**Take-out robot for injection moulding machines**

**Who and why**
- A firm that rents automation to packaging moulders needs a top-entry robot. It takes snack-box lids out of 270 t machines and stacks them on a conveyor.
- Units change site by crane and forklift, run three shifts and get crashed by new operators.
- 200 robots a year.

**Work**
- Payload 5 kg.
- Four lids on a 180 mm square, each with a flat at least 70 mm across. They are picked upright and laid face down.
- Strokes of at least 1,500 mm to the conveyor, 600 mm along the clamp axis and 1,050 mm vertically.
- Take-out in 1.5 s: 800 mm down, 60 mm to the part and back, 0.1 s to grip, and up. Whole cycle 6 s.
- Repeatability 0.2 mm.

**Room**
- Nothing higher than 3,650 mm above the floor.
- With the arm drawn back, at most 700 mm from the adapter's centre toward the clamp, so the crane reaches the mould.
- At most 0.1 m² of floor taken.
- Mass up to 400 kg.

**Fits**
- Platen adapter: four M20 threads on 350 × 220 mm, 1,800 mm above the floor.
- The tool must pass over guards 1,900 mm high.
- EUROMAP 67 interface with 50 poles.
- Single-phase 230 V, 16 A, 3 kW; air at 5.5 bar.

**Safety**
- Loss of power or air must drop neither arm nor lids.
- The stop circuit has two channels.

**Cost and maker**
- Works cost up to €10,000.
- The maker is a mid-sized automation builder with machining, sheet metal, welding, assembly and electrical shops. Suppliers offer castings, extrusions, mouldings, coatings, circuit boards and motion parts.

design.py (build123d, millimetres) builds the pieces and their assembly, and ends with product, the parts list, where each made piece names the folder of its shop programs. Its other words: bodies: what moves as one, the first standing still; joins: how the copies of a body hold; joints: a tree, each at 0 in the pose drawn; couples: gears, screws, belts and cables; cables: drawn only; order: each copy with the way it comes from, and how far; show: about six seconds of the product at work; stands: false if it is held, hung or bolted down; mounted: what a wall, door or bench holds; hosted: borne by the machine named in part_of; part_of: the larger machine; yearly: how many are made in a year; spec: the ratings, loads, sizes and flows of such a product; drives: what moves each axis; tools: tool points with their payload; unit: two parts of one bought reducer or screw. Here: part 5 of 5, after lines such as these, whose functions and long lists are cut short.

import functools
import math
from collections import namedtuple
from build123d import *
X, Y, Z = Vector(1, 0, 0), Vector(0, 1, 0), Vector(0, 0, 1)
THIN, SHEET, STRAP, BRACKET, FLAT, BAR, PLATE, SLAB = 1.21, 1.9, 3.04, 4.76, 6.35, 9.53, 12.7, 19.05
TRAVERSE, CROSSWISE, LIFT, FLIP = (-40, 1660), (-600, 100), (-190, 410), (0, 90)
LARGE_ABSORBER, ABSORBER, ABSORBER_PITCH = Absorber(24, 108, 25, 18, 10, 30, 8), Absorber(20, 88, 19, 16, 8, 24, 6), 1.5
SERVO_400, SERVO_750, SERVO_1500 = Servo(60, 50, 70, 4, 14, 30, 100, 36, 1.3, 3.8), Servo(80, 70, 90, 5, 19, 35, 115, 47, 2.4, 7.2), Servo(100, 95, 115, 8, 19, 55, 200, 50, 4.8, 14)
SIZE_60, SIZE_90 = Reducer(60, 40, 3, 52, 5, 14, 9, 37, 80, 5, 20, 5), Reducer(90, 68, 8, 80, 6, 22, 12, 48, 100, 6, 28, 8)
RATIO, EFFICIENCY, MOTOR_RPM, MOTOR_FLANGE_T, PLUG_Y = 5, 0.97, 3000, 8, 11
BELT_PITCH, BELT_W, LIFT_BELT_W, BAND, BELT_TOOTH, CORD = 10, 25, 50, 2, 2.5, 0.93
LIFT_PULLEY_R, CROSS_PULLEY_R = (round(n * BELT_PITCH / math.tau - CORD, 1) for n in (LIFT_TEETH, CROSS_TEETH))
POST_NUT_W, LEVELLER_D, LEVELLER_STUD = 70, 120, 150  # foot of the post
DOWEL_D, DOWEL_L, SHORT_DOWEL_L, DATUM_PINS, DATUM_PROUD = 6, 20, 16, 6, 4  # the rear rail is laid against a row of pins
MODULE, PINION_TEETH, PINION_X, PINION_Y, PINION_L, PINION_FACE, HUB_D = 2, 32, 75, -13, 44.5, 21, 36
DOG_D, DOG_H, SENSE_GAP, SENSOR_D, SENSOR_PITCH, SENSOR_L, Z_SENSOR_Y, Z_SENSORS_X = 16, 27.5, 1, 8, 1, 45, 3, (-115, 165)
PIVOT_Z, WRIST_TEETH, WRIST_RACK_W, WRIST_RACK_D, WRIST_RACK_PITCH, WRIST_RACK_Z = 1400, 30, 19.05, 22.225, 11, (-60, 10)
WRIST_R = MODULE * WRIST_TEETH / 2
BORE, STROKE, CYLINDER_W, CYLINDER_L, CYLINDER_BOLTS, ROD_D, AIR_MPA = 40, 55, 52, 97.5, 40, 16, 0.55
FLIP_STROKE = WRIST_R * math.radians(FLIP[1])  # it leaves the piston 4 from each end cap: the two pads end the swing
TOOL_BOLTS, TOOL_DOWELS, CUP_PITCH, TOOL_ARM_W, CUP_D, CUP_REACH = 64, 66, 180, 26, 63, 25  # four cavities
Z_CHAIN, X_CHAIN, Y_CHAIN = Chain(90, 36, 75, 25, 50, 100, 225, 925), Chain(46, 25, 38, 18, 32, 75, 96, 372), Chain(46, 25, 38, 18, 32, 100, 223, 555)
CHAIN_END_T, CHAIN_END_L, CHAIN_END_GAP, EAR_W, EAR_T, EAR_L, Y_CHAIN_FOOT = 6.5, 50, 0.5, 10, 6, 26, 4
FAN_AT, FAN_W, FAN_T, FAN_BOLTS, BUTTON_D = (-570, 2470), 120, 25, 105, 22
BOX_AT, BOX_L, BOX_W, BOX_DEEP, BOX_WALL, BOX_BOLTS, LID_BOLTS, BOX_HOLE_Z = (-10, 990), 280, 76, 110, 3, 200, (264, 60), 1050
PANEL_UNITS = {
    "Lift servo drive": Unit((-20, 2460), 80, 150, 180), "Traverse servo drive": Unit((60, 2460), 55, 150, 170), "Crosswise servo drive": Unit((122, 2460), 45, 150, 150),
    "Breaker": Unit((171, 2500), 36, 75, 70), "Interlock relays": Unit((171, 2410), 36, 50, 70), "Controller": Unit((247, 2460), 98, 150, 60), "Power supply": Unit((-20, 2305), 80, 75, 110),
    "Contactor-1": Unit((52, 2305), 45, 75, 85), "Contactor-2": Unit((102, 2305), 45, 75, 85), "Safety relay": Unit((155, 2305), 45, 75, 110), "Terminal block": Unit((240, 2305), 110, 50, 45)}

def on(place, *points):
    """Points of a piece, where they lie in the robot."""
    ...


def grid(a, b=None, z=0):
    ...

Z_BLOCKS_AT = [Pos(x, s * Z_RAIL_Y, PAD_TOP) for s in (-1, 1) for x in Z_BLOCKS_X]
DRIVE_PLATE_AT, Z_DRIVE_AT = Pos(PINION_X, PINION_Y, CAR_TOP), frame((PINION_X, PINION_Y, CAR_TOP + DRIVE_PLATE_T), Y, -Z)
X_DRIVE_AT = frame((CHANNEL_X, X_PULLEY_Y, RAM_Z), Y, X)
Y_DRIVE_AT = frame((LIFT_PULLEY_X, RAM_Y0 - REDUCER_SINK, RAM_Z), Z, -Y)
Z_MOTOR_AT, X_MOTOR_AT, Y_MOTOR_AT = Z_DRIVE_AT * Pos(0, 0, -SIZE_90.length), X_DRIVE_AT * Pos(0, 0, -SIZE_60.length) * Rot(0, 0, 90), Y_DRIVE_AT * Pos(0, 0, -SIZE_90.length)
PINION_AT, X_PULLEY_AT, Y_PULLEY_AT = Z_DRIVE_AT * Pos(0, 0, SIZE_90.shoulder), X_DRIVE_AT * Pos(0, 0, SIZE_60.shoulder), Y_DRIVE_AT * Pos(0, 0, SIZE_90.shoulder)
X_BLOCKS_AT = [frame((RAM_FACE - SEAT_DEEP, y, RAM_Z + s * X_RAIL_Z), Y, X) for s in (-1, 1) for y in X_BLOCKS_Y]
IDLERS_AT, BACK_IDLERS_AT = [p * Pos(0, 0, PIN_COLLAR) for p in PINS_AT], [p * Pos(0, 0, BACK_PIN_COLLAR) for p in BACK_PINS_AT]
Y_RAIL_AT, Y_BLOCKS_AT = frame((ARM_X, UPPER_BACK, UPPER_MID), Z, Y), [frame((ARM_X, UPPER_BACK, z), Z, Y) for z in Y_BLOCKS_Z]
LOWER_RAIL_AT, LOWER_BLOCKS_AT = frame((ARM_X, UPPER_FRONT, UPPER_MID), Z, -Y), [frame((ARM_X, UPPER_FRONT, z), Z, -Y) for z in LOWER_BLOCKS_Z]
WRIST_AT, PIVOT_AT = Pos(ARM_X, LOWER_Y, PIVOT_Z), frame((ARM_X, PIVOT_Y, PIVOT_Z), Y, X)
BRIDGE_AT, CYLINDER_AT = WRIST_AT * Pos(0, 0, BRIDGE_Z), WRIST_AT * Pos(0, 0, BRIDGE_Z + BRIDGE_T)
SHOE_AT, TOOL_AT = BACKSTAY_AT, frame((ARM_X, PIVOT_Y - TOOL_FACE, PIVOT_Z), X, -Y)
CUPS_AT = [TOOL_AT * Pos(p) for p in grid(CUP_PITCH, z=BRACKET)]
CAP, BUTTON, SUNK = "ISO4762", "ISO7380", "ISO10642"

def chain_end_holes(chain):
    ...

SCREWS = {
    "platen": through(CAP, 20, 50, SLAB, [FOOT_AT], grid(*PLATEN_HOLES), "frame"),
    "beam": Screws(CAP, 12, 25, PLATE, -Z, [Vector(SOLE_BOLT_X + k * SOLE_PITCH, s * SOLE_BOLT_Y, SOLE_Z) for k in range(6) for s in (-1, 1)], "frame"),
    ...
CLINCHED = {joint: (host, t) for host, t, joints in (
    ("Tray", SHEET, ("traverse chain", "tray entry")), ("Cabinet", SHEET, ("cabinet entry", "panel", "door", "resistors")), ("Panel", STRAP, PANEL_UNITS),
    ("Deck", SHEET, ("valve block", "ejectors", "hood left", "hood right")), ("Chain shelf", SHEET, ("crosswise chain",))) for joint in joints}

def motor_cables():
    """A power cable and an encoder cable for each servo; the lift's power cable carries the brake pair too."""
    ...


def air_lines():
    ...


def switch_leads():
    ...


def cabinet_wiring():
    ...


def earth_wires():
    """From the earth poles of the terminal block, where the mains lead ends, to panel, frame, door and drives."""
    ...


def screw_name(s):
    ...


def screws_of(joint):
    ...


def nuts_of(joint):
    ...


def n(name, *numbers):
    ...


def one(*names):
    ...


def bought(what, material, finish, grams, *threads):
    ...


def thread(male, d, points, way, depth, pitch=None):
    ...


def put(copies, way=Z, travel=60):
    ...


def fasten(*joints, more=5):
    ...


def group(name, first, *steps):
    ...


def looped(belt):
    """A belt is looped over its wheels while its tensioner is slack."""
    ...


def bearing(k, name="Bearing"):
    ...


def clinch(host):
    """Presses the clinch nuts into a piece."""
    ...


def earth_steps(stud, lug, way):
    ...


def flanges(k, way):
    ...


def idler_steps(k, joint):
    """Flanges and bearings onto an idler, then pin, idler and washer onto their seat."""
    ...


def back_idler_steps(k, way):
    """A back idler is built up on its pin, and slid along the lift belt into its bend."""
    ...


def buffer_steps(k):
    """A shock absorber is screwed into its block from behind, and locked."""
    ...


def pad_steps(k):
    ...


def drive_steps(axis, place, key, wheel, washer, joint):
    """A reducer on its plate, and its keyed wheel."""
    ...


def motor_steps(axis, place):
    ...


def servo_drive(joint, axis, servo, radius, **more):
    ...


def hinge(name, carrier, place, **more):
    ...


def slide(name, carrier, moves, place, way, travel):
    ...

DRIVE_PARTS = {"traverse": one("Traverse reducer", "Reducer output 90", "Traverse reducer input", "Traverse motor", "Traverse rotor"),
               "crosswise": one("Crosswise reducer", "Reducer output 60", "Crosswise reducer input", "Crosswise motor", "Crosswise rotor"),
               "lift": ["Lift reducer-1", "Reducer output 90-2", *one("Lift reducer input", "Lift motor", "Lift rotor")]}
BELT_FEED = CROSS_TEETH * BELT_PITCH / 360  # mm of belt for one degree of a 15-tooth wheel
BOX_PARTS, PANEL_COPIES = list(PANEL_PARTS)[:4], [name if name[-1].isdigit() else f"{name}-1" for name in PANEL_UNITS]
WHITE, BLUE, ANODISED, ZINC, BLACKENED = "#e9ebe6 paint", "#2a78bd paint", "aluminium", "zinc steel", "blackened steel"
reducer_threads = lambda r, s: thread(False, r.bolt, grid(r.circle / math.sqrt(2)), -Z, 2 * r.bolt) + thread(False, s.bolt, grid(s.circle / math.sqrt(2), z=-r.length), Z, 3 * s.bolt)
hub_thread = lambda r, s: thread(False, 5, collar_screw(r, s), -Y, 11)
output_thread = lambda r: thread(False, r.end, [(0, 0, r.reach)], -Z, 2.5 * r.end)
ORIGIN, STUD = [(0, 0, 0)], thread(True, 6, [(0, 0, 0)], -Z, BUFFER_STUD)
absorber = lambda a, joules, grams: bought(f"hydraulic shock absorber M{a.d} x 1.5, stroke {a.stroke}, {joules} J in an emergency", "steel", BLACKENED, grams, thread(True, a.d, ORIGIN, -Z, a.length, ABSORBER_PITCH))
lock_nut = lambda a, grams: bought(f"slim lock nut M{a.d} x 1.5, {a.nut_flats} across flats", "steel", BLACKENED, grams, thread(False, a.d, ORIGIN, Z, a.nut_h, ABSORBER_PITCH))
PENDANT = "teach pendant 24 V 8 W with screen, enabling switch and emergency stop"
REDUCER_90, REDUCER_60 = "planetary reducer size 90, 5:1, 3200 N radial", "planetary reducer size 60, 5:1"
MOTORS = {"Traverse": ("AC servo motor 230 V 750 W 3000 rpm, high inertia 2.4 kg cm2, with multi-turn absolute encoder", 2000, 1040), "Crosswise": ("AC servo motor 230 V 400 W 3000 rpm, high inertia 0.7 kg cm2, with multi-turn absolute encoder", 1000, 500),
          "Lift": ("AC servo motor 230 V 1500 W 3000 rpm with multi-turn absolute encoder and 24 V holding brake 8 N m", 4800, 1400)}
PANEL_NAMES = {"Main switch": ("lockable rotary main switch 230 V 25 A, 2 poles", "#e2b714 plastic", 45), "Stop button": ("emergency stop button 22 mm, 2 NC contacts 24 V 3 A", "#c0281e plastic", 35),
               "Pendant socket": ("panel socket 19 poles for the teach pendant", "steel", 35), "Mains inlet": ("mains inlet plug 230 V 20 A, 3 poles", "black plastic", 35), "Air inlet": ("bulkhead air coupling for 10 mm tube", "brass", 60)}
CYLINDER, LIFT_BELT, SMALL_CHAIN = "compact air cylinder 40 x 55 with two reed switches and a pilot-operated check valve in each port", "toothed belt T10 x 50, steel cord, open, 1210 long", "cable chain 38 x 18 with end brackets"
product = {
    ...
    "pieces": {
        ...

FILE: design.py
        **{f"{axis} motor": bought(what, "aluminium", "black paint", case) for axis, (what, case, _) in MOTORS.items()},
        **{f"{axis} rotor": bought(what, "steel", "steel", rotor) for axis, (what, _, rotor) in MOTORS.items()},
        "Traverse reducer": bought(REDUCER_90, "steel", ANODISED, 2500, reducer_threads(SIZE_90, SERVO_750)), "Lift reducer": bought(REDUCER_90, "steel", ANODISED, 2700, reducer_threads(SIZE_90, SERVO_1500)),
        "Reducer output 90": bought(REDUCER_90, "steel", "steel", 600, output_thread(SIZE_90)), "Traverse reducer input": bought(REDUCER_90, "steel", "steel", 250, hub_thread(SIZE_90, SERVO_750)), "Lift reducer input": bought(REDUCER_90, "steel", "steel", 250, hub_thread(SIZE_90, SERVO_1500)),
        "Crosswise reducer": bought(REDUCER_60, "steel", ANODISED, 800, reducer_threads(SIZE_60, SERVO_400)), "Reducer output 60": bought(REDUCER_60, "steel", "steel", 240, output_thread(SIZE_60)),
        "Crosswise reducer input": bought(REDUCER_60, "steel", "steel", 110, hub_thread(SIZE_60, SERVO_400)),
        "Crosswise belt": bought("toothed belt T10 x 25, steel cord, endless, 2430 long", "TPU", "#dcdcd2 plastic", 200), "Doubling belt": bought("toothed belt T10 x 25, steel cord, endless, 1870 long", "TPU", "#dcdcd2 plastic", 170),
        "Lift belt": bought(LIFT_BELT, "TPU", "#dcdcd2 plastic", 210), "Lift belt loop": bought(LIFT_BELT, "TPU", "#dcdcd2 plastic", 60),
        "Traverse chain": bought("cable chain 75 x 25 with end brackets", "PA6-GF30", "black plastic", 1780),
        "Traverse chain end": bought("cable chain 75 x 25 with end brackets", "PA6-GF30", "black plastic", 60, thread(False, 4, chain_end_holes(Z_CHAIN), -Z, CHAIN_END_T)),
        "Crosswise chain": bought(SMALL_CHAIN, "PA6-GF30", "black plastic", 370), "Lift chain": bought(SMALL_CHAIN, "PA6-GF30", "black plastic", 540),
        "Chain end": bought(SMALL_CHAIN, "PA6-GF30", "black plastic", 35, thread(False, 4, chain_end_holes(X_CHAIN), -Z, CHAIN_END_T)),
        "Cable entry": bought("split cable entry frame 100 x 30 with strain relief", "PA6", "black plastic", 70),
        "Grommet": bought("cable grommet for a 9 mm hole, 4 mm bore", "rubber", "black rubber", 0.3),
        "Bush": bought("push-in nylon bush for a 25 mm hole", "PA6", "black plastic", 1),
        "Hood trim": bought("edge trim, clip-on EPDM U profile, 270 long", "rubber", "black rubber", 5),
        "Lead clip": bought("nylon P-clip for 3.5 mm", "PA6", "black plastic", 0.4), "Tube clip": bought("nylon P-clip for 6 mm", "PA6", "black plastic", 0.5),
        "Earth lug": bought("toothed ring terminal M5 for 4 mm2", "copper", "brass", 2),
        "Traverse buffer": absorber(LARGE_ABSORBER, 340, 300), "Traverse buffer nut": lock_nut(LARGE_ABSORBER, 20), "Buffer": absorber(ABSORBER, 160, 170), "Buffer nut": lock_nut(ABSORBER, 9),
        "Pad buffer": bought("urethane buffer 16 x 10 with M6 stud", "TPU", "#d98a1f rubber", 5, STUD),
        "Proximity switch": bought("inductive proximity switch M8 x 1, 24 V, flush, 2 mm range", "brass", "steel", 12, thread(True, SENSOR_D, ORIGIN, Z, SENSOR_L - 3, SENSOR_PITCH)),
        "Levelling foot": bought("levelling foot 120 with M20 stud and anchor holes", "steel", ZINC, 1500, thread(True, 20, [(0, 0, 40)], Z, LEVELLER_STUD - 40)),
        "Filter regulator": bought("air filter regulator G1/4, 0.5 to 8 bar", "aluminium", "black plastic", 350),
        "Dump valve": bought("3/2 dump and soft-start valve G1/4, coil 24 V 2 W, with pressure switch", "aluminium", ANODISED, 340),
        "Button box": bought("insulated push-button enclosure 280 x 76 x 110, IP65", "PC", "light grey plastic", 380, thread(False, 4, grid(*LID_BOLTS, BOX_DEEP), -Z, 12)),
        "Box lid": bought("enclosure lid 280 x 76 with four 22 mm holes", "PC", "#e2b714 plastic", 70),
        "Pendant": bought(PENDANT, "ABS", "dark grey plastic", 1100), "Pendant stop": bought(PENDANT, "PA6", "#c0281e plastic", 15),
        "Valve block": bought("5/2 solenoid valve with exhaust throttles, two coils 24 V 1 W, on a manifold with two supply outlets", "aluminium", ANODISED, 380), "Vacuum ejector": bought("vacuum ejector with suction valve and blow-off valve, 24 V 1 W each, check valve and vacuum switch", "PBT-GF30", "light grey plastic", 160),
        "Sensor box": bought("sensor distribution box, 8 ports M8, 24 V", "PBT-GF30", "#e2b714 plastic", 40),
        "Wrist cylinder": bought(CYLINDER, "aluminium", ANODISED, 430), "Wrist piston": bought(CYLINDER, "steel", "chrome", 195, thread(False, 8, [(0, 0, WRIST_RACK_Z[1])], Z, 14)),
        "Suction cup": bought("flat suction cup 63 with support ribs, food-grade silicone, on M10 stem", "aluminium", "#6fa8dc rubber", 42, thread(True, 10, ORIGIN, -Z, 15)),
        "Lift servo drive": bought("AC servo drive 230 V 1.5 kW with STO, dynamic brake and encoder battery", "aluminium", "dark grey plastic", 1900), "Traverse servo drive": bought("AC servo drive 230 V 750 W with STO, dynamic brake and encoder battery", "aluminium", "dark grey plastic", 1300),
        "Crosswise servo drive": bought("AC servo drive 230 V 400 W with STO, dynamic brake and encoder battery", "aluminium", "dark grey plastic", 950), "Braking resistor": bought("braking resistor 50 ohm 200 W with thermostat", "aluminium", ANODISED, 380),
        "Controller": bought("three-axis motion controller 24 V 20 W with EUROMAP 67 relays", "steel", "black paint", 800), "Power supply": bought("switching power supply 230 V to 24 V 6 A with fuse", "aluminium", ANODISED, 650),
        "Contactor": bought("contactor 230 V 25 A with mirror contact, coil 24 V", "PA6", "light grey plastic", 350), "Breaker": bought("circuit breaker 230 V C16, 2 poles", "PA6", "white plastic", 230),
        "Safety relay": bought("two-channel safety relay 24 V with instant and delayed contacts", "PA6", "#e2b714 plastic", 320), "Terminal block": bought("three-tier terminal block, 60 poles 32 A", "PA6", "light grey plastic", 340),
        "Interlock relays": bought("module of three force-guided relays, coils 24 V", "PA6", "light grey plastic", 120),
        "Fan": bought("fan 120 x 25, 24 V 4 W", "PBT-GF30", "black plastic", 150, thread(False, 4, grid(FAN_BOLTS), Z, 12)),
        "Interface socket": bought("EUROMAP 67 socket, 50 poles, in a closed housing with cable gland", "aluminium", "grey paint", 320),

        **{name: bought(what, "PA6", finish, grams, thread(True, BUTTON_D, ORIGIN, -Z, 14, 1.5)) for name, (what, finish, grams) in PANEL_NAMES.items()},
        **{f"{name} back": bought(what, "PA6", "black plastic", 45, thread(False, BUTTON_D, ORIGIN, -Z, 13, 1.5)) for name, (what, _, _) in PANEL_NAMES.items()},
        "Bearing inner ring": {"bought": "BEARING 6902"}, "Bearing outer ring": {"bought": "BEARING 6902"}, "Wrist bearing inner ring": {"bought": "BEARING 6001"}, "Wrist bearing outer ring": {"bought": "BEARING 6001"},
        "Key 6x28": bought("parallel key DIN 6885 A 6 x 6 x 28", "steel", "steel", 7.5), "Key 5x20": bought("parallel key DIN 6885 A 5 x 5 x 20", "steel", "steel", 3.7), "Key 5x50": bought("parallel key DIN 6885 A 5 x 5 x 50", "steel", "steel", 9.6),
        "Nut M20": {"bought": "ISO4032 M20"}, "Cup nut": {"bought": "ISO4035 M10"}, "Switch nut": {"bought": "ISO4035 M8x1"}, "Washer M8": bought("washer NF E 25-514 M, 8.4 x 18 x 1.5", "steel", ZINC, 2.3),
        "Clinch nut": {"bought": "CLINCH M4"}, "Earth stud": {"bought": "STUD M5x10"}, "Door pin": {"bought": "STUD M5x16"}, "Nut M5": {"bought": "ISO4032 M5"}, "Nut M6": {"bought": "ISO4035 M6"},
        "Dowel": {"bought": "ISO2338 6x20"}, "Short dowel": {"bought": "ISO2338 6x16"}, "Standoff": {"bought": "STANDOFF M3x8"}, "Set screw": {"bought": "ISO4026 M5x8"},
        **{screw_name(s): {"bought": f"{s.standard} M{s.d}x{s.length}", "finish": BLACKENED if s.standard == CAP else ZINC, **({"hosted": True} if joint == "platen" else {})} for joint, s in SCREWS.items()},
    },
    "bodies": {body: copies + [c for joint, s in SCREWS.items() if s.body == body for c in screws_of(joint) + nuts_of(joint)] for body, copies in {
        "frame": one("Foot plate", "Beam"),
        "carriage": [*one("Carriage plate", "Drive plate", "Wall", "Traverse reducer", "Traverse motor", "Traverse chain arm", "Traverse chain end", "Drive cover", "Grommet", "Deck", "Hood", "Hood front", "Hood rear", "Hood trim", "IO board", "Valve block",
                          "Crosswise chain arm", "Chain end", "Clamp plate", "Clamp back", "Crosswise clamp block", "Striker"), "Proximity switch-9", "Switch nut-9",
                     *[c for name in ("Dowel", "Rib", "Lead clip", "Vacuum ejector") for c in n(name, 1, 2)],
                     *[c for name in ("Guide block 25", "Crosswise block", "Standoff", "Proximity switch", "Switch nut") for c in n(name, 1, 2, 3, 4)]],
        "pinion": one("Pinion", "Reducer output 90", "Key 6x28", "End washer"),
        "traverse rotor": one("Traverse rotor", "Traverse reducer input"),
        "ram": [*one("Ram", "Tail plate", "Crosswise reducer", "Crosswise motor", "Crosswise belt", "Slider", "Jack block", "Idler pin", "Duct", "Chain shelf", "Crosswise chain", "Head plate", "Lift reducer", "Lift motor",
                     "Lift belt loop", "Head clamp block", "Lift guard", "Head cover", "Sensor box", "Lift chain", "Guard spacer"), "Clamp plate-2", *n("Guide block 20", 1, 2), *n("Crosswise rail", 1, 2), *n("Back idler pin", 1, 2), *n("Washer M8", 1, 4, 5),
                *[c for name in ("Buffer block", "Buffer", "Buffer nut") for c in n(name, 1, 2, 3, 4)], *[c for name in ("Proximity switch", "Switch nut") for c in n(name, 5, 6, 7, 8)],
                *n("Switch dog", 3, 4), *n("Dowel", 3, 4), *n("Bearing inner ring", 1, 2, 7, 8, 9, 10)],
        "crosswise pulley": [*one("Crosswise pulley", "Reducer output 60", "Key 5x20", "Small end washer"), *n("Flange", 7, 8)],
        "crosswise rotor": one("Crosswise rotor", "Crosswise reducer input"),
        "crosswise idler": ["Idler-1", *n("Bearing outer ring", 1, 2), *n("Flange", 1, 2)],
        "lift pulley": ["Lift pulley-1", "Reducer output 90-2", "Key 6x28-2", "End washer-2"],
        "lift rotor": one("Lift rotor", "Lift reducer input"),
        "lower back idler": ["Back idler-1", *n("Bearing outer ring", 7, 8)],
        "upper back idler": ["Back idler-2", *n("Bearing outer ring", 9, 10)],
        "upper stage": [*one("Upper stage", "Lift rail", "Lower rail", "Lift belt", "Doubling belt", "Arm cover"), *n("Arm end", 1, 2), *n("Belt anchor", 1, 2), *n("Lift clamp plate", 1, 2),
                        *n("Spacer", 1, 2, 3), *[c for name in ("Slider", "Idler pin", "Washer M8") for c in n(name, 2, 3)], *n("Bearing inner ring", 3, 4, 5, 6)],
        "bottom return": ["Idler-2", *n("Bearing outer ring", 3, 4), *n("Flange", 3, 4)],
        "top return": ["Idler-3", *n("Bearing outer ring", 5, 6), *n("Flange", 5, 6)],
        "lower stage": [*one("Lower stage", "Lower clamp block", "Lift chain arm", "Left cheek", "Right cheek", "Bridge", "Backstay", "Rack shoe", "Wrist cylinder"), "Clamp plate-3", "Chain end-2",
                        *n("Guide block 15", 1, 2), *[c for name in ("Pad buffer", "Nut M6", "Tube clip", "Bush") for c in n(name, 1, 2)], *n("Wrist bearing outer ring", 1, 2)],
        "piston": one("Wrist piston", "Wrist rack"),
        "flip": [*one("Flip yoke", "Flip shaft", "Wrist pinion", "Key 5x50", "Set screw", "Tool plate"), *n("Suction cup", 1, 2, 3, 4), *n("Cup nut", 1, 2, 3, 4), *n("Wrist bearing inner ring", 1, 2), *n("Short dowel", 7, 8)],
    }.items()},
    "joins": [
        # MAG fillet welds on the frame, TIG on the sheet
        *[[*one(a, b), "weld"] for a, b in (("Column", "Foot plate"), ("Column", "Top plate"), ("Sole plate", "Beam"), ("Root plate", "Beam"), ("End plate", "Beam"), ("Front pad", "Beam"), ("Rear pad", "Beam"),
                                            ("Post", "Post head"), ("Post", "Post base"), ("Post rib", "Post"), ("Post rib", "Post head"), ("Hood front", "Hood"), ("Hood rear", "Hood"))],
        *[[gusset, other, "weld"] for gusset in n("Gusset", 1, 2) for other in one("Column", "Top plate", "Gusset floor")],
        *[[lid, "Cabinet-1", "weld"] for lid in n("Cabinet lid", 1, 2)],
        *[[stop, "Beam-1", "weld"] for stop in n("Traverse stop", 1, 2)],
        *[[f"Bearing outer ring-{k + 1}", seat, "press"] for k, seat in enumerate([c for c in n("Idler", 1, 2, 3) + n("Back idler", 1, 2) for _ in range(2)])],
        *[[f"Flange-{k + 1}", wheel, "press"] for k, wheel in enumerate([c for c in n("Idler", 1, 2, 3) + one("Crosswise pulley") for _ in range(2)])],
        *[[ring, seat, "press"] for ring, seat in zip(n("Wrist bearing outer ring", 1, 2), one("Left cheek", "Right cheek"))],
        *[[ring, "Flip shaft-1", "press"] for ring in n("Wrist bearing inner ring", 1, 2)],
        *[[nut, f"{host}-1", "press"] for joint, (host, _) in CLINCHED.items() for nut in nuts_of(joint)],
        ["Earth stud-1", "Panel-1", "press"], ["Earth stud-2", "Door-1", "press"],
        *[[pin, "Cabinet lid-2", "press"] for pin in n("Door pin", 1, 2)],
        *[[f"Bush-{k + 1}", host, "press"] for k, host in enumerate(one("Lower stage", "Lower stage", "Post", "Beam", "Backing plate"))],
        ["Hood trim-1", "Hood rear-1", "clamp"], ["Pendant-1", "Pendant holder-1", "rests"],
        *[[standoff, "Deck-1", "press"] for standoff in n("Standoff", 1, 2, 3, 4)],
        *[[f"Dowel-{k + 1}", host, "press"] for k, host in enumerate(one("Wall", "Wall", "Ram", "Ram"))],
        *[[f"Short dowel-{k + 1}", host, "press"] for k, host in enumerate(one("Rear pad") * DATUM_PINS + one("Flip yoke") * 2)],
        ["Rack shoe-1", "Backstay-1", "press"],
        *[[parts[2], parts[4], "clamp"] for parts in DRIVE_PARTS.values()],  # each reducer's clamping hub on its motor's shaft
    ],
    "joints": [
        slide("traverse", "frame", "carriage", Z_BLOCKS_AT[0], X, TRAVERSE), slide("crosswise", "carriage", "ram", X_BLOCKS_AT[0], Y, CROSSWISE),
        slide("lift", "ram", "upper stage", Y_BLOCKS_AT[0], Z, LIFT), slide("telescope", "upper stage", "lower stage", LOWER_BLOCKS_AT[0], Z, LIFT),
        hinge("flip", "lower stage", PIVOT_AT, range=list(FLIP)), slide("piston", "lower stage", "piston", CYLINDER_AT, Z, (0, round(FLIP_STROKE, 2))),
        hinge("pinion", "carriage", PINION_AT), hinge("traverse rotor", "carriage", Z_MOTOR_AT),
        hinge("crosswise pulley", "ram", X_PULLEY_AT), hinge("crosswise rotor", "ram", X_MOTOR_AT), hinge("crosswise idler", "ram", IDLERS_AT[0]),
        hinge("lift pulley", "ram", Y_PULLEY_AT), hinge("lift rotor", "ram", Y_MOTOR_AT), hinge("lower back idler", "ram", BACK_IDLERS_AT[0]), hinge("upper back idler", "ram", BACK_IDLERS_AT[1]),
        hinge("bottom return", "upper stage", IDLERS_AT[1]), hinge("top return", "upper stage", IDLERS_AT[2]),
    ],
    "couples": [
        {"follows": "pinion", "drive": "traverse", "ratio": -math.degrees(2 / (MODULE * PINION_TEETH)), "between": ["Pinion-1", "Rack-1"]},
        {"follows": "crosswise pulley", "drive": "crosswise", "ratio": -1 / BELT_FEED, "between": ["Crosswise pulley-1", "Clamp plate-1"], "belt": "Crosswise belt-1"},
        {"follows": "crosswise idler", "drive": "crosswise pulley", "between": ["Idler-1", "Crosswise pulley-1"], "belt": "Crosswise belt-1"},
        {"follows": "lower back idler", "drive": "lift", "between": ["Back idler-1", "Lift belt-1"], "friction": True},
        {"follows": "upper back idler", "drive": "lift", "between": ["Back idler-2", "Lift belt-1"], "friction": True},
        {"follows": "lift pulley", "drive": "upper back idler", "between": ["Lift pulley-1", "Back idler-2"], "belt": "Lift belt loop-1", "crossed": True},
        {"follows": "top return", "drive": "lift", "ratio": -1 / BELT_FEED, "between": ["Idler-3", "Clamp plate-2"], "belt": "Doubling belt-1"},
        {"follows": "bottom return", "drive": "top return", "between": ["Idler-2", "Idler-3"], "belt": "Doubling belt-1"},
        {"follows": "telescope", "drive": "top return", "ratio": -BELT_FEED, "between": ["Clamp plate-3", "Idler-3"], "belt": "Doubling belt-1"},
        {"follows": "piston", "drive": "flip", "ratio": math.radians(WRIST_R), "between": ["Wrist rack-1", "Wrist pinion-1"]},
        *[{"follows": f"{axis} rotor", "drive": wheel, "ratio": RATIO, "between": [DRIVE_PARTS[axis][2], DRIVE_PARTS[axis][1]], "unit": True}
          for axis, wheel in (("traverse", "pinion"), ("crosswise", "crosswise pulley"), ("lift", "lift pulley"))],
    ],
    # Peaks are the motors'. With 5 kg the controller asks 8 m/s2 of the traverse (700 N), 6 of the ram (390 N) and 20 at the tool (960 N; the lift belt's 12 teeth in mesh carry 2160 N at full speed).
    # The wrist then holds 13 N m, and at 0.6 bar of vacuum the cups carry twice the 149 N that shear them.
    # The lift's brake holds 8 N m against 2.3 of load.
    "drives": [
        servo_drive("traverse", "traverse", SERVO_750, MODULE * PINION_TEETH / 2), servo_drive("crosswise", "crosswise", SERVO_400, CROSS_PULLEY_R + CORD), servo_drive("lift", "lift", SERVO_1500, LIFT_PULLEY_R + CORD, brake=True),
        {"joint": "flip", "by": one("Wrist cylinder", "Wrist piston"), "rated": round(AIR_MPA * math.pi * BORE ** 2 / 4 * WRIST_R / 1000, 1), "peak": 22.6, "speed": 225},  # that lifts the tool, at 5.5 and 6 bar; it lowers with 17.4 N m
    ],
    "tools": [{"on": "Tool plate-1", "at": list(on(TOOL_AT, (0, 0, BRACKET + CUP_REACH))[0]), "payload_kg": 5}],
    "cables": [*motor_cables(), *air_lines(), *switch_leads(), *cabinet_wiring(), *earth_wires()],
    "order": [
        {"put": ["Foot plate-1"]}, put("Column-1"), put("Top plate-1"), put("Gusset-1", -Y), put("Gusset-2", Y), put("Gusset floor-1", -Z, 80), *fasten("platen"),
        group("beam", "Beam-1", put("Sole plate-1", -Z), put(one("Front pad", "Rear pad")), put("Root plate-1", -X), put("End plate-1", X), put(n("Traverse stop", 1, 2), Y)), put("@beam", Z, 100), *fasten("beam"),
        group("post", "Post-1", put("Post head-1"), put("Post rib-1", -X), put("Post base-1", -Z), group("foot", "Levelling foot-1", put("Nut M20-1", Z, 90)), put("@foot", -Z, 80)), put("@post", -Y, 250), *fasten("post"),
        put("Button box-1", X), *fasten("button box", more=BOX_DEEP), put("Bush-3", X, BOX_DEEP + 5), {"put": ["Bush-4"], "path": [[0, 0, 72], [0, -150, 0]]},
        group("box lid", "Box lid-1", put(one(*BOX_PARTS), X, 20), put([f"{name} back-1" for name in BOX_PARTS], -X, 20)), put("@box lid", X, 70), *fasten("box lid"),
        put("Pendant holder-1", Y), *fasten("pendant holder"), put(one("Pendant", "Pendant stop"), Z, 260),
        put(n("Short dowel", *range(1, DATUM_PINS + 1)), Z, 15), put(n("Traverse rail", 1, 2)), put("Rack-1"), put("Zone cam-1"), *fasten("traverse rails", "rack", "zone cam"), put(n("Guide block 25", 2, 4), -X, 420), put(n("Guide block 25", 1, 3), -X, 200),
        put(n("Tray bracket", 1, 2, 3, 4), Y), *fasten("tray brackets"), group("tray", "Tray-1", *clinch("Tray")), put("@tray", Z, 80), *fasten("tray"), put("Traverse chain-1", Z, 80), *fasten("traverse chain"), put("Cable entry-1", -Z), *fasten("tray entry"),
        put("Filter regulator-1", -Z), *fasten("regulator"), put("Dump valve-1", Y), *fasten("dump valve"), put("Socket bracket-1", Y), *fasten("socket bracket"), put("Interface socket-1", -X, 80), *fasten("interface socket"),
        put("Air inlet-1", -X, 20), put("Air inlet back-1", X, 20),
        group("carriage", "Carriage plate-1", group("wall", "Wall-1", put(n("Dowel", 1, 2), -Z, 20)), put("@wall"), *fasten("wall"), put(n("Rib", 1, 2)), *fasten("rib feet", "rib backs"),
              put(n("Proximity switch", 3, 4), -X, 50), put(n("Switch nut", 3, 4), X, 12), put("Striker-1", -Z), *fasten("striker"), put(n("Lead clip", 1, 2), -Z, 10), *fasten("lead clips"),
              put("Traverse chain arm-1", -Z), *fasten("traverse chain arm"), put("Traverse chain end-1", -Z), *fasten("traverse chain end")),
        put("@carriage", Z, 120), *fasten("traverse blocks"),
        *[put(f"{name}-{k}", way, 80) for k, way in ((1, -X), (2, X)) for name in ("Traverse buffer", "Traverse buffer nut")], put(n("Switch dog", 1, 2)), *fasten("traverse dogs"),
        group("ram", "Ram-1", put(n("Crosswise rail", 1, 2), X), *fasten("crosswise rails"), put(n("Crosswise block", 1, 3), Y, 880), put(n("Crosswise block", 2, 4), Y, 730),
              put("Slider-1", X), *fasten("crosswise slider"), put("Jack block-1", X), *fasten("jack block", "crosswise jack"), *idler_steps(1, "crosswise idler"), put(n("Switch dog", 3, 4), X), *fasten("crosswise dogs"),
              put(n("Dowel", 3, 4), -Y, 15), put("Head plate-1", -Y), *fasten("head"), *drive_steps("lift", Y_DRIVE_AT, "Key 6x28-2", "Lift pulley-1", "End washer-2", "lift pulley"), *motor_steps("lift", Y_DRIVE_AT),
              put("Head clamp block-1", -Y), *fasten("head clamp block"), *[step for k in (1, 2, 3, 4) for step in buffer_steps(k)], *fasten("ram buffers", "head buffers"),
              group("tail", "Tail plate-1", group("pulley", "Crosswise pulley-1", *flanges(4, X)), *drive_steps("crosswise", X_DRIVE_AT, "Key 5x20-1", "@pulley", "Small end washer-1", "crosswise pulley"), *motor_steps("crosswise", X_DRIVE_AT)),
              put("@tail", Y, 120), *fasten("tail"),
              # The clamp is closed on the belt at the bench, and goes into the ram's channel with it; the slack belt is walked over the flanges
              group("crosswise belt", "Crosswise belt-1", put("Clamp back-1", -Z), put("Clamp plate-1", X), put("Crosswise clamp block-1", X), *fasten("crosswise clamp")), put("@crosswise belt", X)),
        put("@ram", -X, 150), *fasten("crosswise blocks", "crosswise clamp block"),
        group("traverse drive", "Drive plate-1", *drive_steps("traverse", Z_DRIVE_AT, "Key 6x28-1", "Pinion-1", "End washer-1", "pinion")),
        put("@traverse drive", Z, 240), *fasten("drive plate"), *motor_steps("traverse", Z_DRIVE_AT),
        group("lower stage", "Lower stage-1", put("Bush-1", -X, 10), put("Bush-2", -Y, 10), put("Lower clamp block-1", X), *fasten("lower clamp block"),
              group("left cheek", "Left cheek-1", put(bearing(1, "Wrist bearing"), X, 15)), put("@left cheek", -X), *fasten("left cheek"),
              group("cylinder", "Bridge-1", put(one("Wrist cylinder", "Wrist piston"), Z, 80), *fasten("cylinder"), put("Wrist rack-1", -Z), *fasten("wrist rack"), *pad_steps(1)), put("@cylinder", X, 80), *fasten("left bridge"),
              group("backstay", "Backstay-1", put("Rack shoe-1", -Y, 15), *pad_steps(2)), put("@backstay", Y), *fasten("left backstay"),
              group("flip", "Flip yoke-1", put(n("Short dowel", 7, 8), -Y, 15), put("Wrist pinion-1", Y), group("shaft", "Flip shaft-1", put("Key 5x50-1", -Y, 10)), put("@shaft", X, 80), put("Set screw-1", Z, 15)), put("@flip", X, 100),
              group("right cheek", "Right cheek-1", put(bearing(2, "Wrist bearing"), -X, 15)), put("@right cheek", X), *fasten("right cheek", "right bridge", "right backstay"),
              put("Tube clip-1", -X, 10), put("Tube clip-2", X, 10), *fasten("left tube clip", "right tube clip"),
              group("tool", "Tool plate-1", put(n("Suction cup", 1, 2, 3, 4), -Y, 30), put(n("Cup nut", 1, 2, 3, 4), Y, 25)), put("@tool", -Y), *fasten("tool")),
        group("arm", "Upper stage-1", put("Lift rail-1", Y), put("Lower rail-1", -Y), *fasten("lift rail", "lower rail"),
              put("Guide block 20-1", Z, 540), put("Guide block 20-2", Z, 310), put("Guide block 15-1", Z, 750), put("Guide block 15-2", Z, 510),
              *[step for k, end, way in ((1, "bottom", -Z), (2, "top", Z)) for step in (
                  put(f"Arm end-{k}", way), *fasten(f"{end} end"),
                  put(f"Slider-{k + 1}", X), *fasten(f"{end} slider", f"{end} jack"), *idler_steps(k + 1, f"{end} idler"))],
              # Both ends of the lift belt are clamped at the bench; its anchors then go between the arm's ends
              group("lift belt", "Lift belt-1", put(n("Belt anchor", 1, 2), -X), put(n("Lift clamp plate", 1, 2), X), *fasten("bottom belt clamp", "top belt clamp")), put("@lift belt", -X), *fasten("bottom anchor", "top anchor"),
              looped("Doubling belt-1"), put("@lower stage", -Y, 120), *fasten("lower blocks", more=70), put("Clamp plate-3", X), *fasten("lower clamp")),
        put("@arm", -Y, 200), *fasten("lift blocks", more=40), put("Clamp plate-2", X), *fasten("head clamp"), looped("Lift belt loop-1"), *back_idler_steps(1, -Z), *back_idler_steps(2, Z), *fasten("back idlers"),
        put(n("Spacer", 1, 2, 3), X), put("Arm cover-1", X), *fasten("arm cover", "arm cover ends"), put("Guard spacer-1", -Y), put("Lift guard-1", -X, 170), *fasten("guard", "guard spacer"),
        {"put": ["Lift chain-1"], "path": [[0, 0, 60], [-170, 0, 0]]}, *fasten("lift chain"),
        put(n("Proximity switch", 5, 6, 7, 8), Y, 25), put(n("Switch nut", 5, 6, 7, 8), Y, 35), put("Sensor box-1", Y, 30), *fasten("sensor box"),
        group("lift chain arm", "Lift chain arm-1", put("Chain end-2", Y), *fasten("lift chain end")), put("@lift chain arm", -Y), *fasten("lift chain arm"),
        put("Duct-1", Z, 70), *fasten("duct"), group("shelf", "Chain shelf-1", *clinch("Chain shelf"), put("Crosswise chain-1"), *fasten("crosswise chain")), put("@shelf", Z, 70), *fasten("chain shelf"), put("Head cover-1", X, 110), *fasten("head cover"),
        group("crosswise chain arm", "Crosswise chain arm-1", put("Chain end-1", -Z), *fasten("crosswise chain end")), put("@crosswise chain arm", Z), *fasten("crosswise chain arm"),
        group("deck", "Deck-1", *clinch("Deck"), put(n("Standoff", 1, 2, 3, 4), -Z, 15), put("IO board-1"), *fasten("board"), put(["Valve block-1", *n("Vacuum ejector", 1, 2)]), *fasten("valve block", "ejectors")), put("@deck", Z, 80), *fasten("deck"),
        group("hood", "Hood-1", put("Hood front-1", -Y), put("Hood rear-1", Y), put("Hood trim-1", -Z, 90)), put("@hood", Z, 110), *fasten("hood left", "hood right"),
        group("drive cover", "Drive cover-1", put("Grommet-1", X, 10)), put("@drive cover", X, 160), *fasten("cover front", "cover rear"),
        *[{"put": [f"{name}-{k}"], "path": [[0, 0, 40], [x, 0, 0]]} for name in ("Proximity switch", "Switch nut") for k, x in ((1, -150), (2, 150), (9, 150))],
        group("cabinet", "Cabinet-1", *clinch("Cabinet"), put("Cabinet lid-1", -Z), put("Cabinet lid-2"), put(n("Door pin", 1, 2), -Z, 20), put("Cable entry-2", X), *fasten("cabinet entry"),
              {"put": n("Braking resistor", 1, 2, 3), "path": [[0, -30, 0], [-240, 0, 0]]}, {"put": screws_of("resistors"), "path": [[0, -50, 0], [-240, 0, 0]]}), put("@cabinet", -X),
        {"put": ["Backing plate-1"], "path": [[-100, 0, 0], [0, 80, 0], [-280, 0, 0]]}, put(["Earth lug-2", "Bush-5"], -X, 380), *fasten("cabinet", "earth"),
        put(n("Spacer", 4, 5, 6, 7), -X), group("panel", "Panel-1", *clinch("Panel"), *earth_steps(1, 1, -X), put(PANEL_COPIES, -X), *fasten(*PANEL_UNITS)), put("@panel", -X, 340), *fasten("panel"),
        {"put": ["Fan-1"], "path": [[0, -25, 0], [-220, 0, 0]]}, *fasten("fan"),
        group("door", "Door-1", *earth_steps(2, 3, X)), {"put": ["@door"], "path": [[0, 0, 20], [-60, 0, 0]]}, *fasten("door"),
    ],
    "show": [
        {"move": {"crosswise": -60}, "seconds": 0.3}, {"move": {"crosswise": 0}, "seconds": 0.3}, {"move": {"lift": 400}, "seconds": 0.6},
        {"move": {"traverse": 1450, "crosswise": -360, "flip": 90}, "seconds": 1.4}, {"move": {"lift": -120}, "seconds": 0.7}, {"move": {"lift": 400}, "seconds": 0.7},
        {"move": {"traverse": 0, "crosswise": 0, "flip": 0}, "seconds": 1.4}, {"move": {"lift": 0}, "seconds": 0.6},
    ],
    "spec": {"grams": 335000, "volts": 230, "watts": 3000,
             "flows": [{"of": "air", "bar": 0.8, "in": list(lip), "out": list(stem), "bore": 2.5} for lip, stem in (on(cup, (0, 0, CUP_REACH - 3), (0, 0, -19)) for cup in CUPS_AT)]},  # 0.8 bar below the air outside, through each cup
}
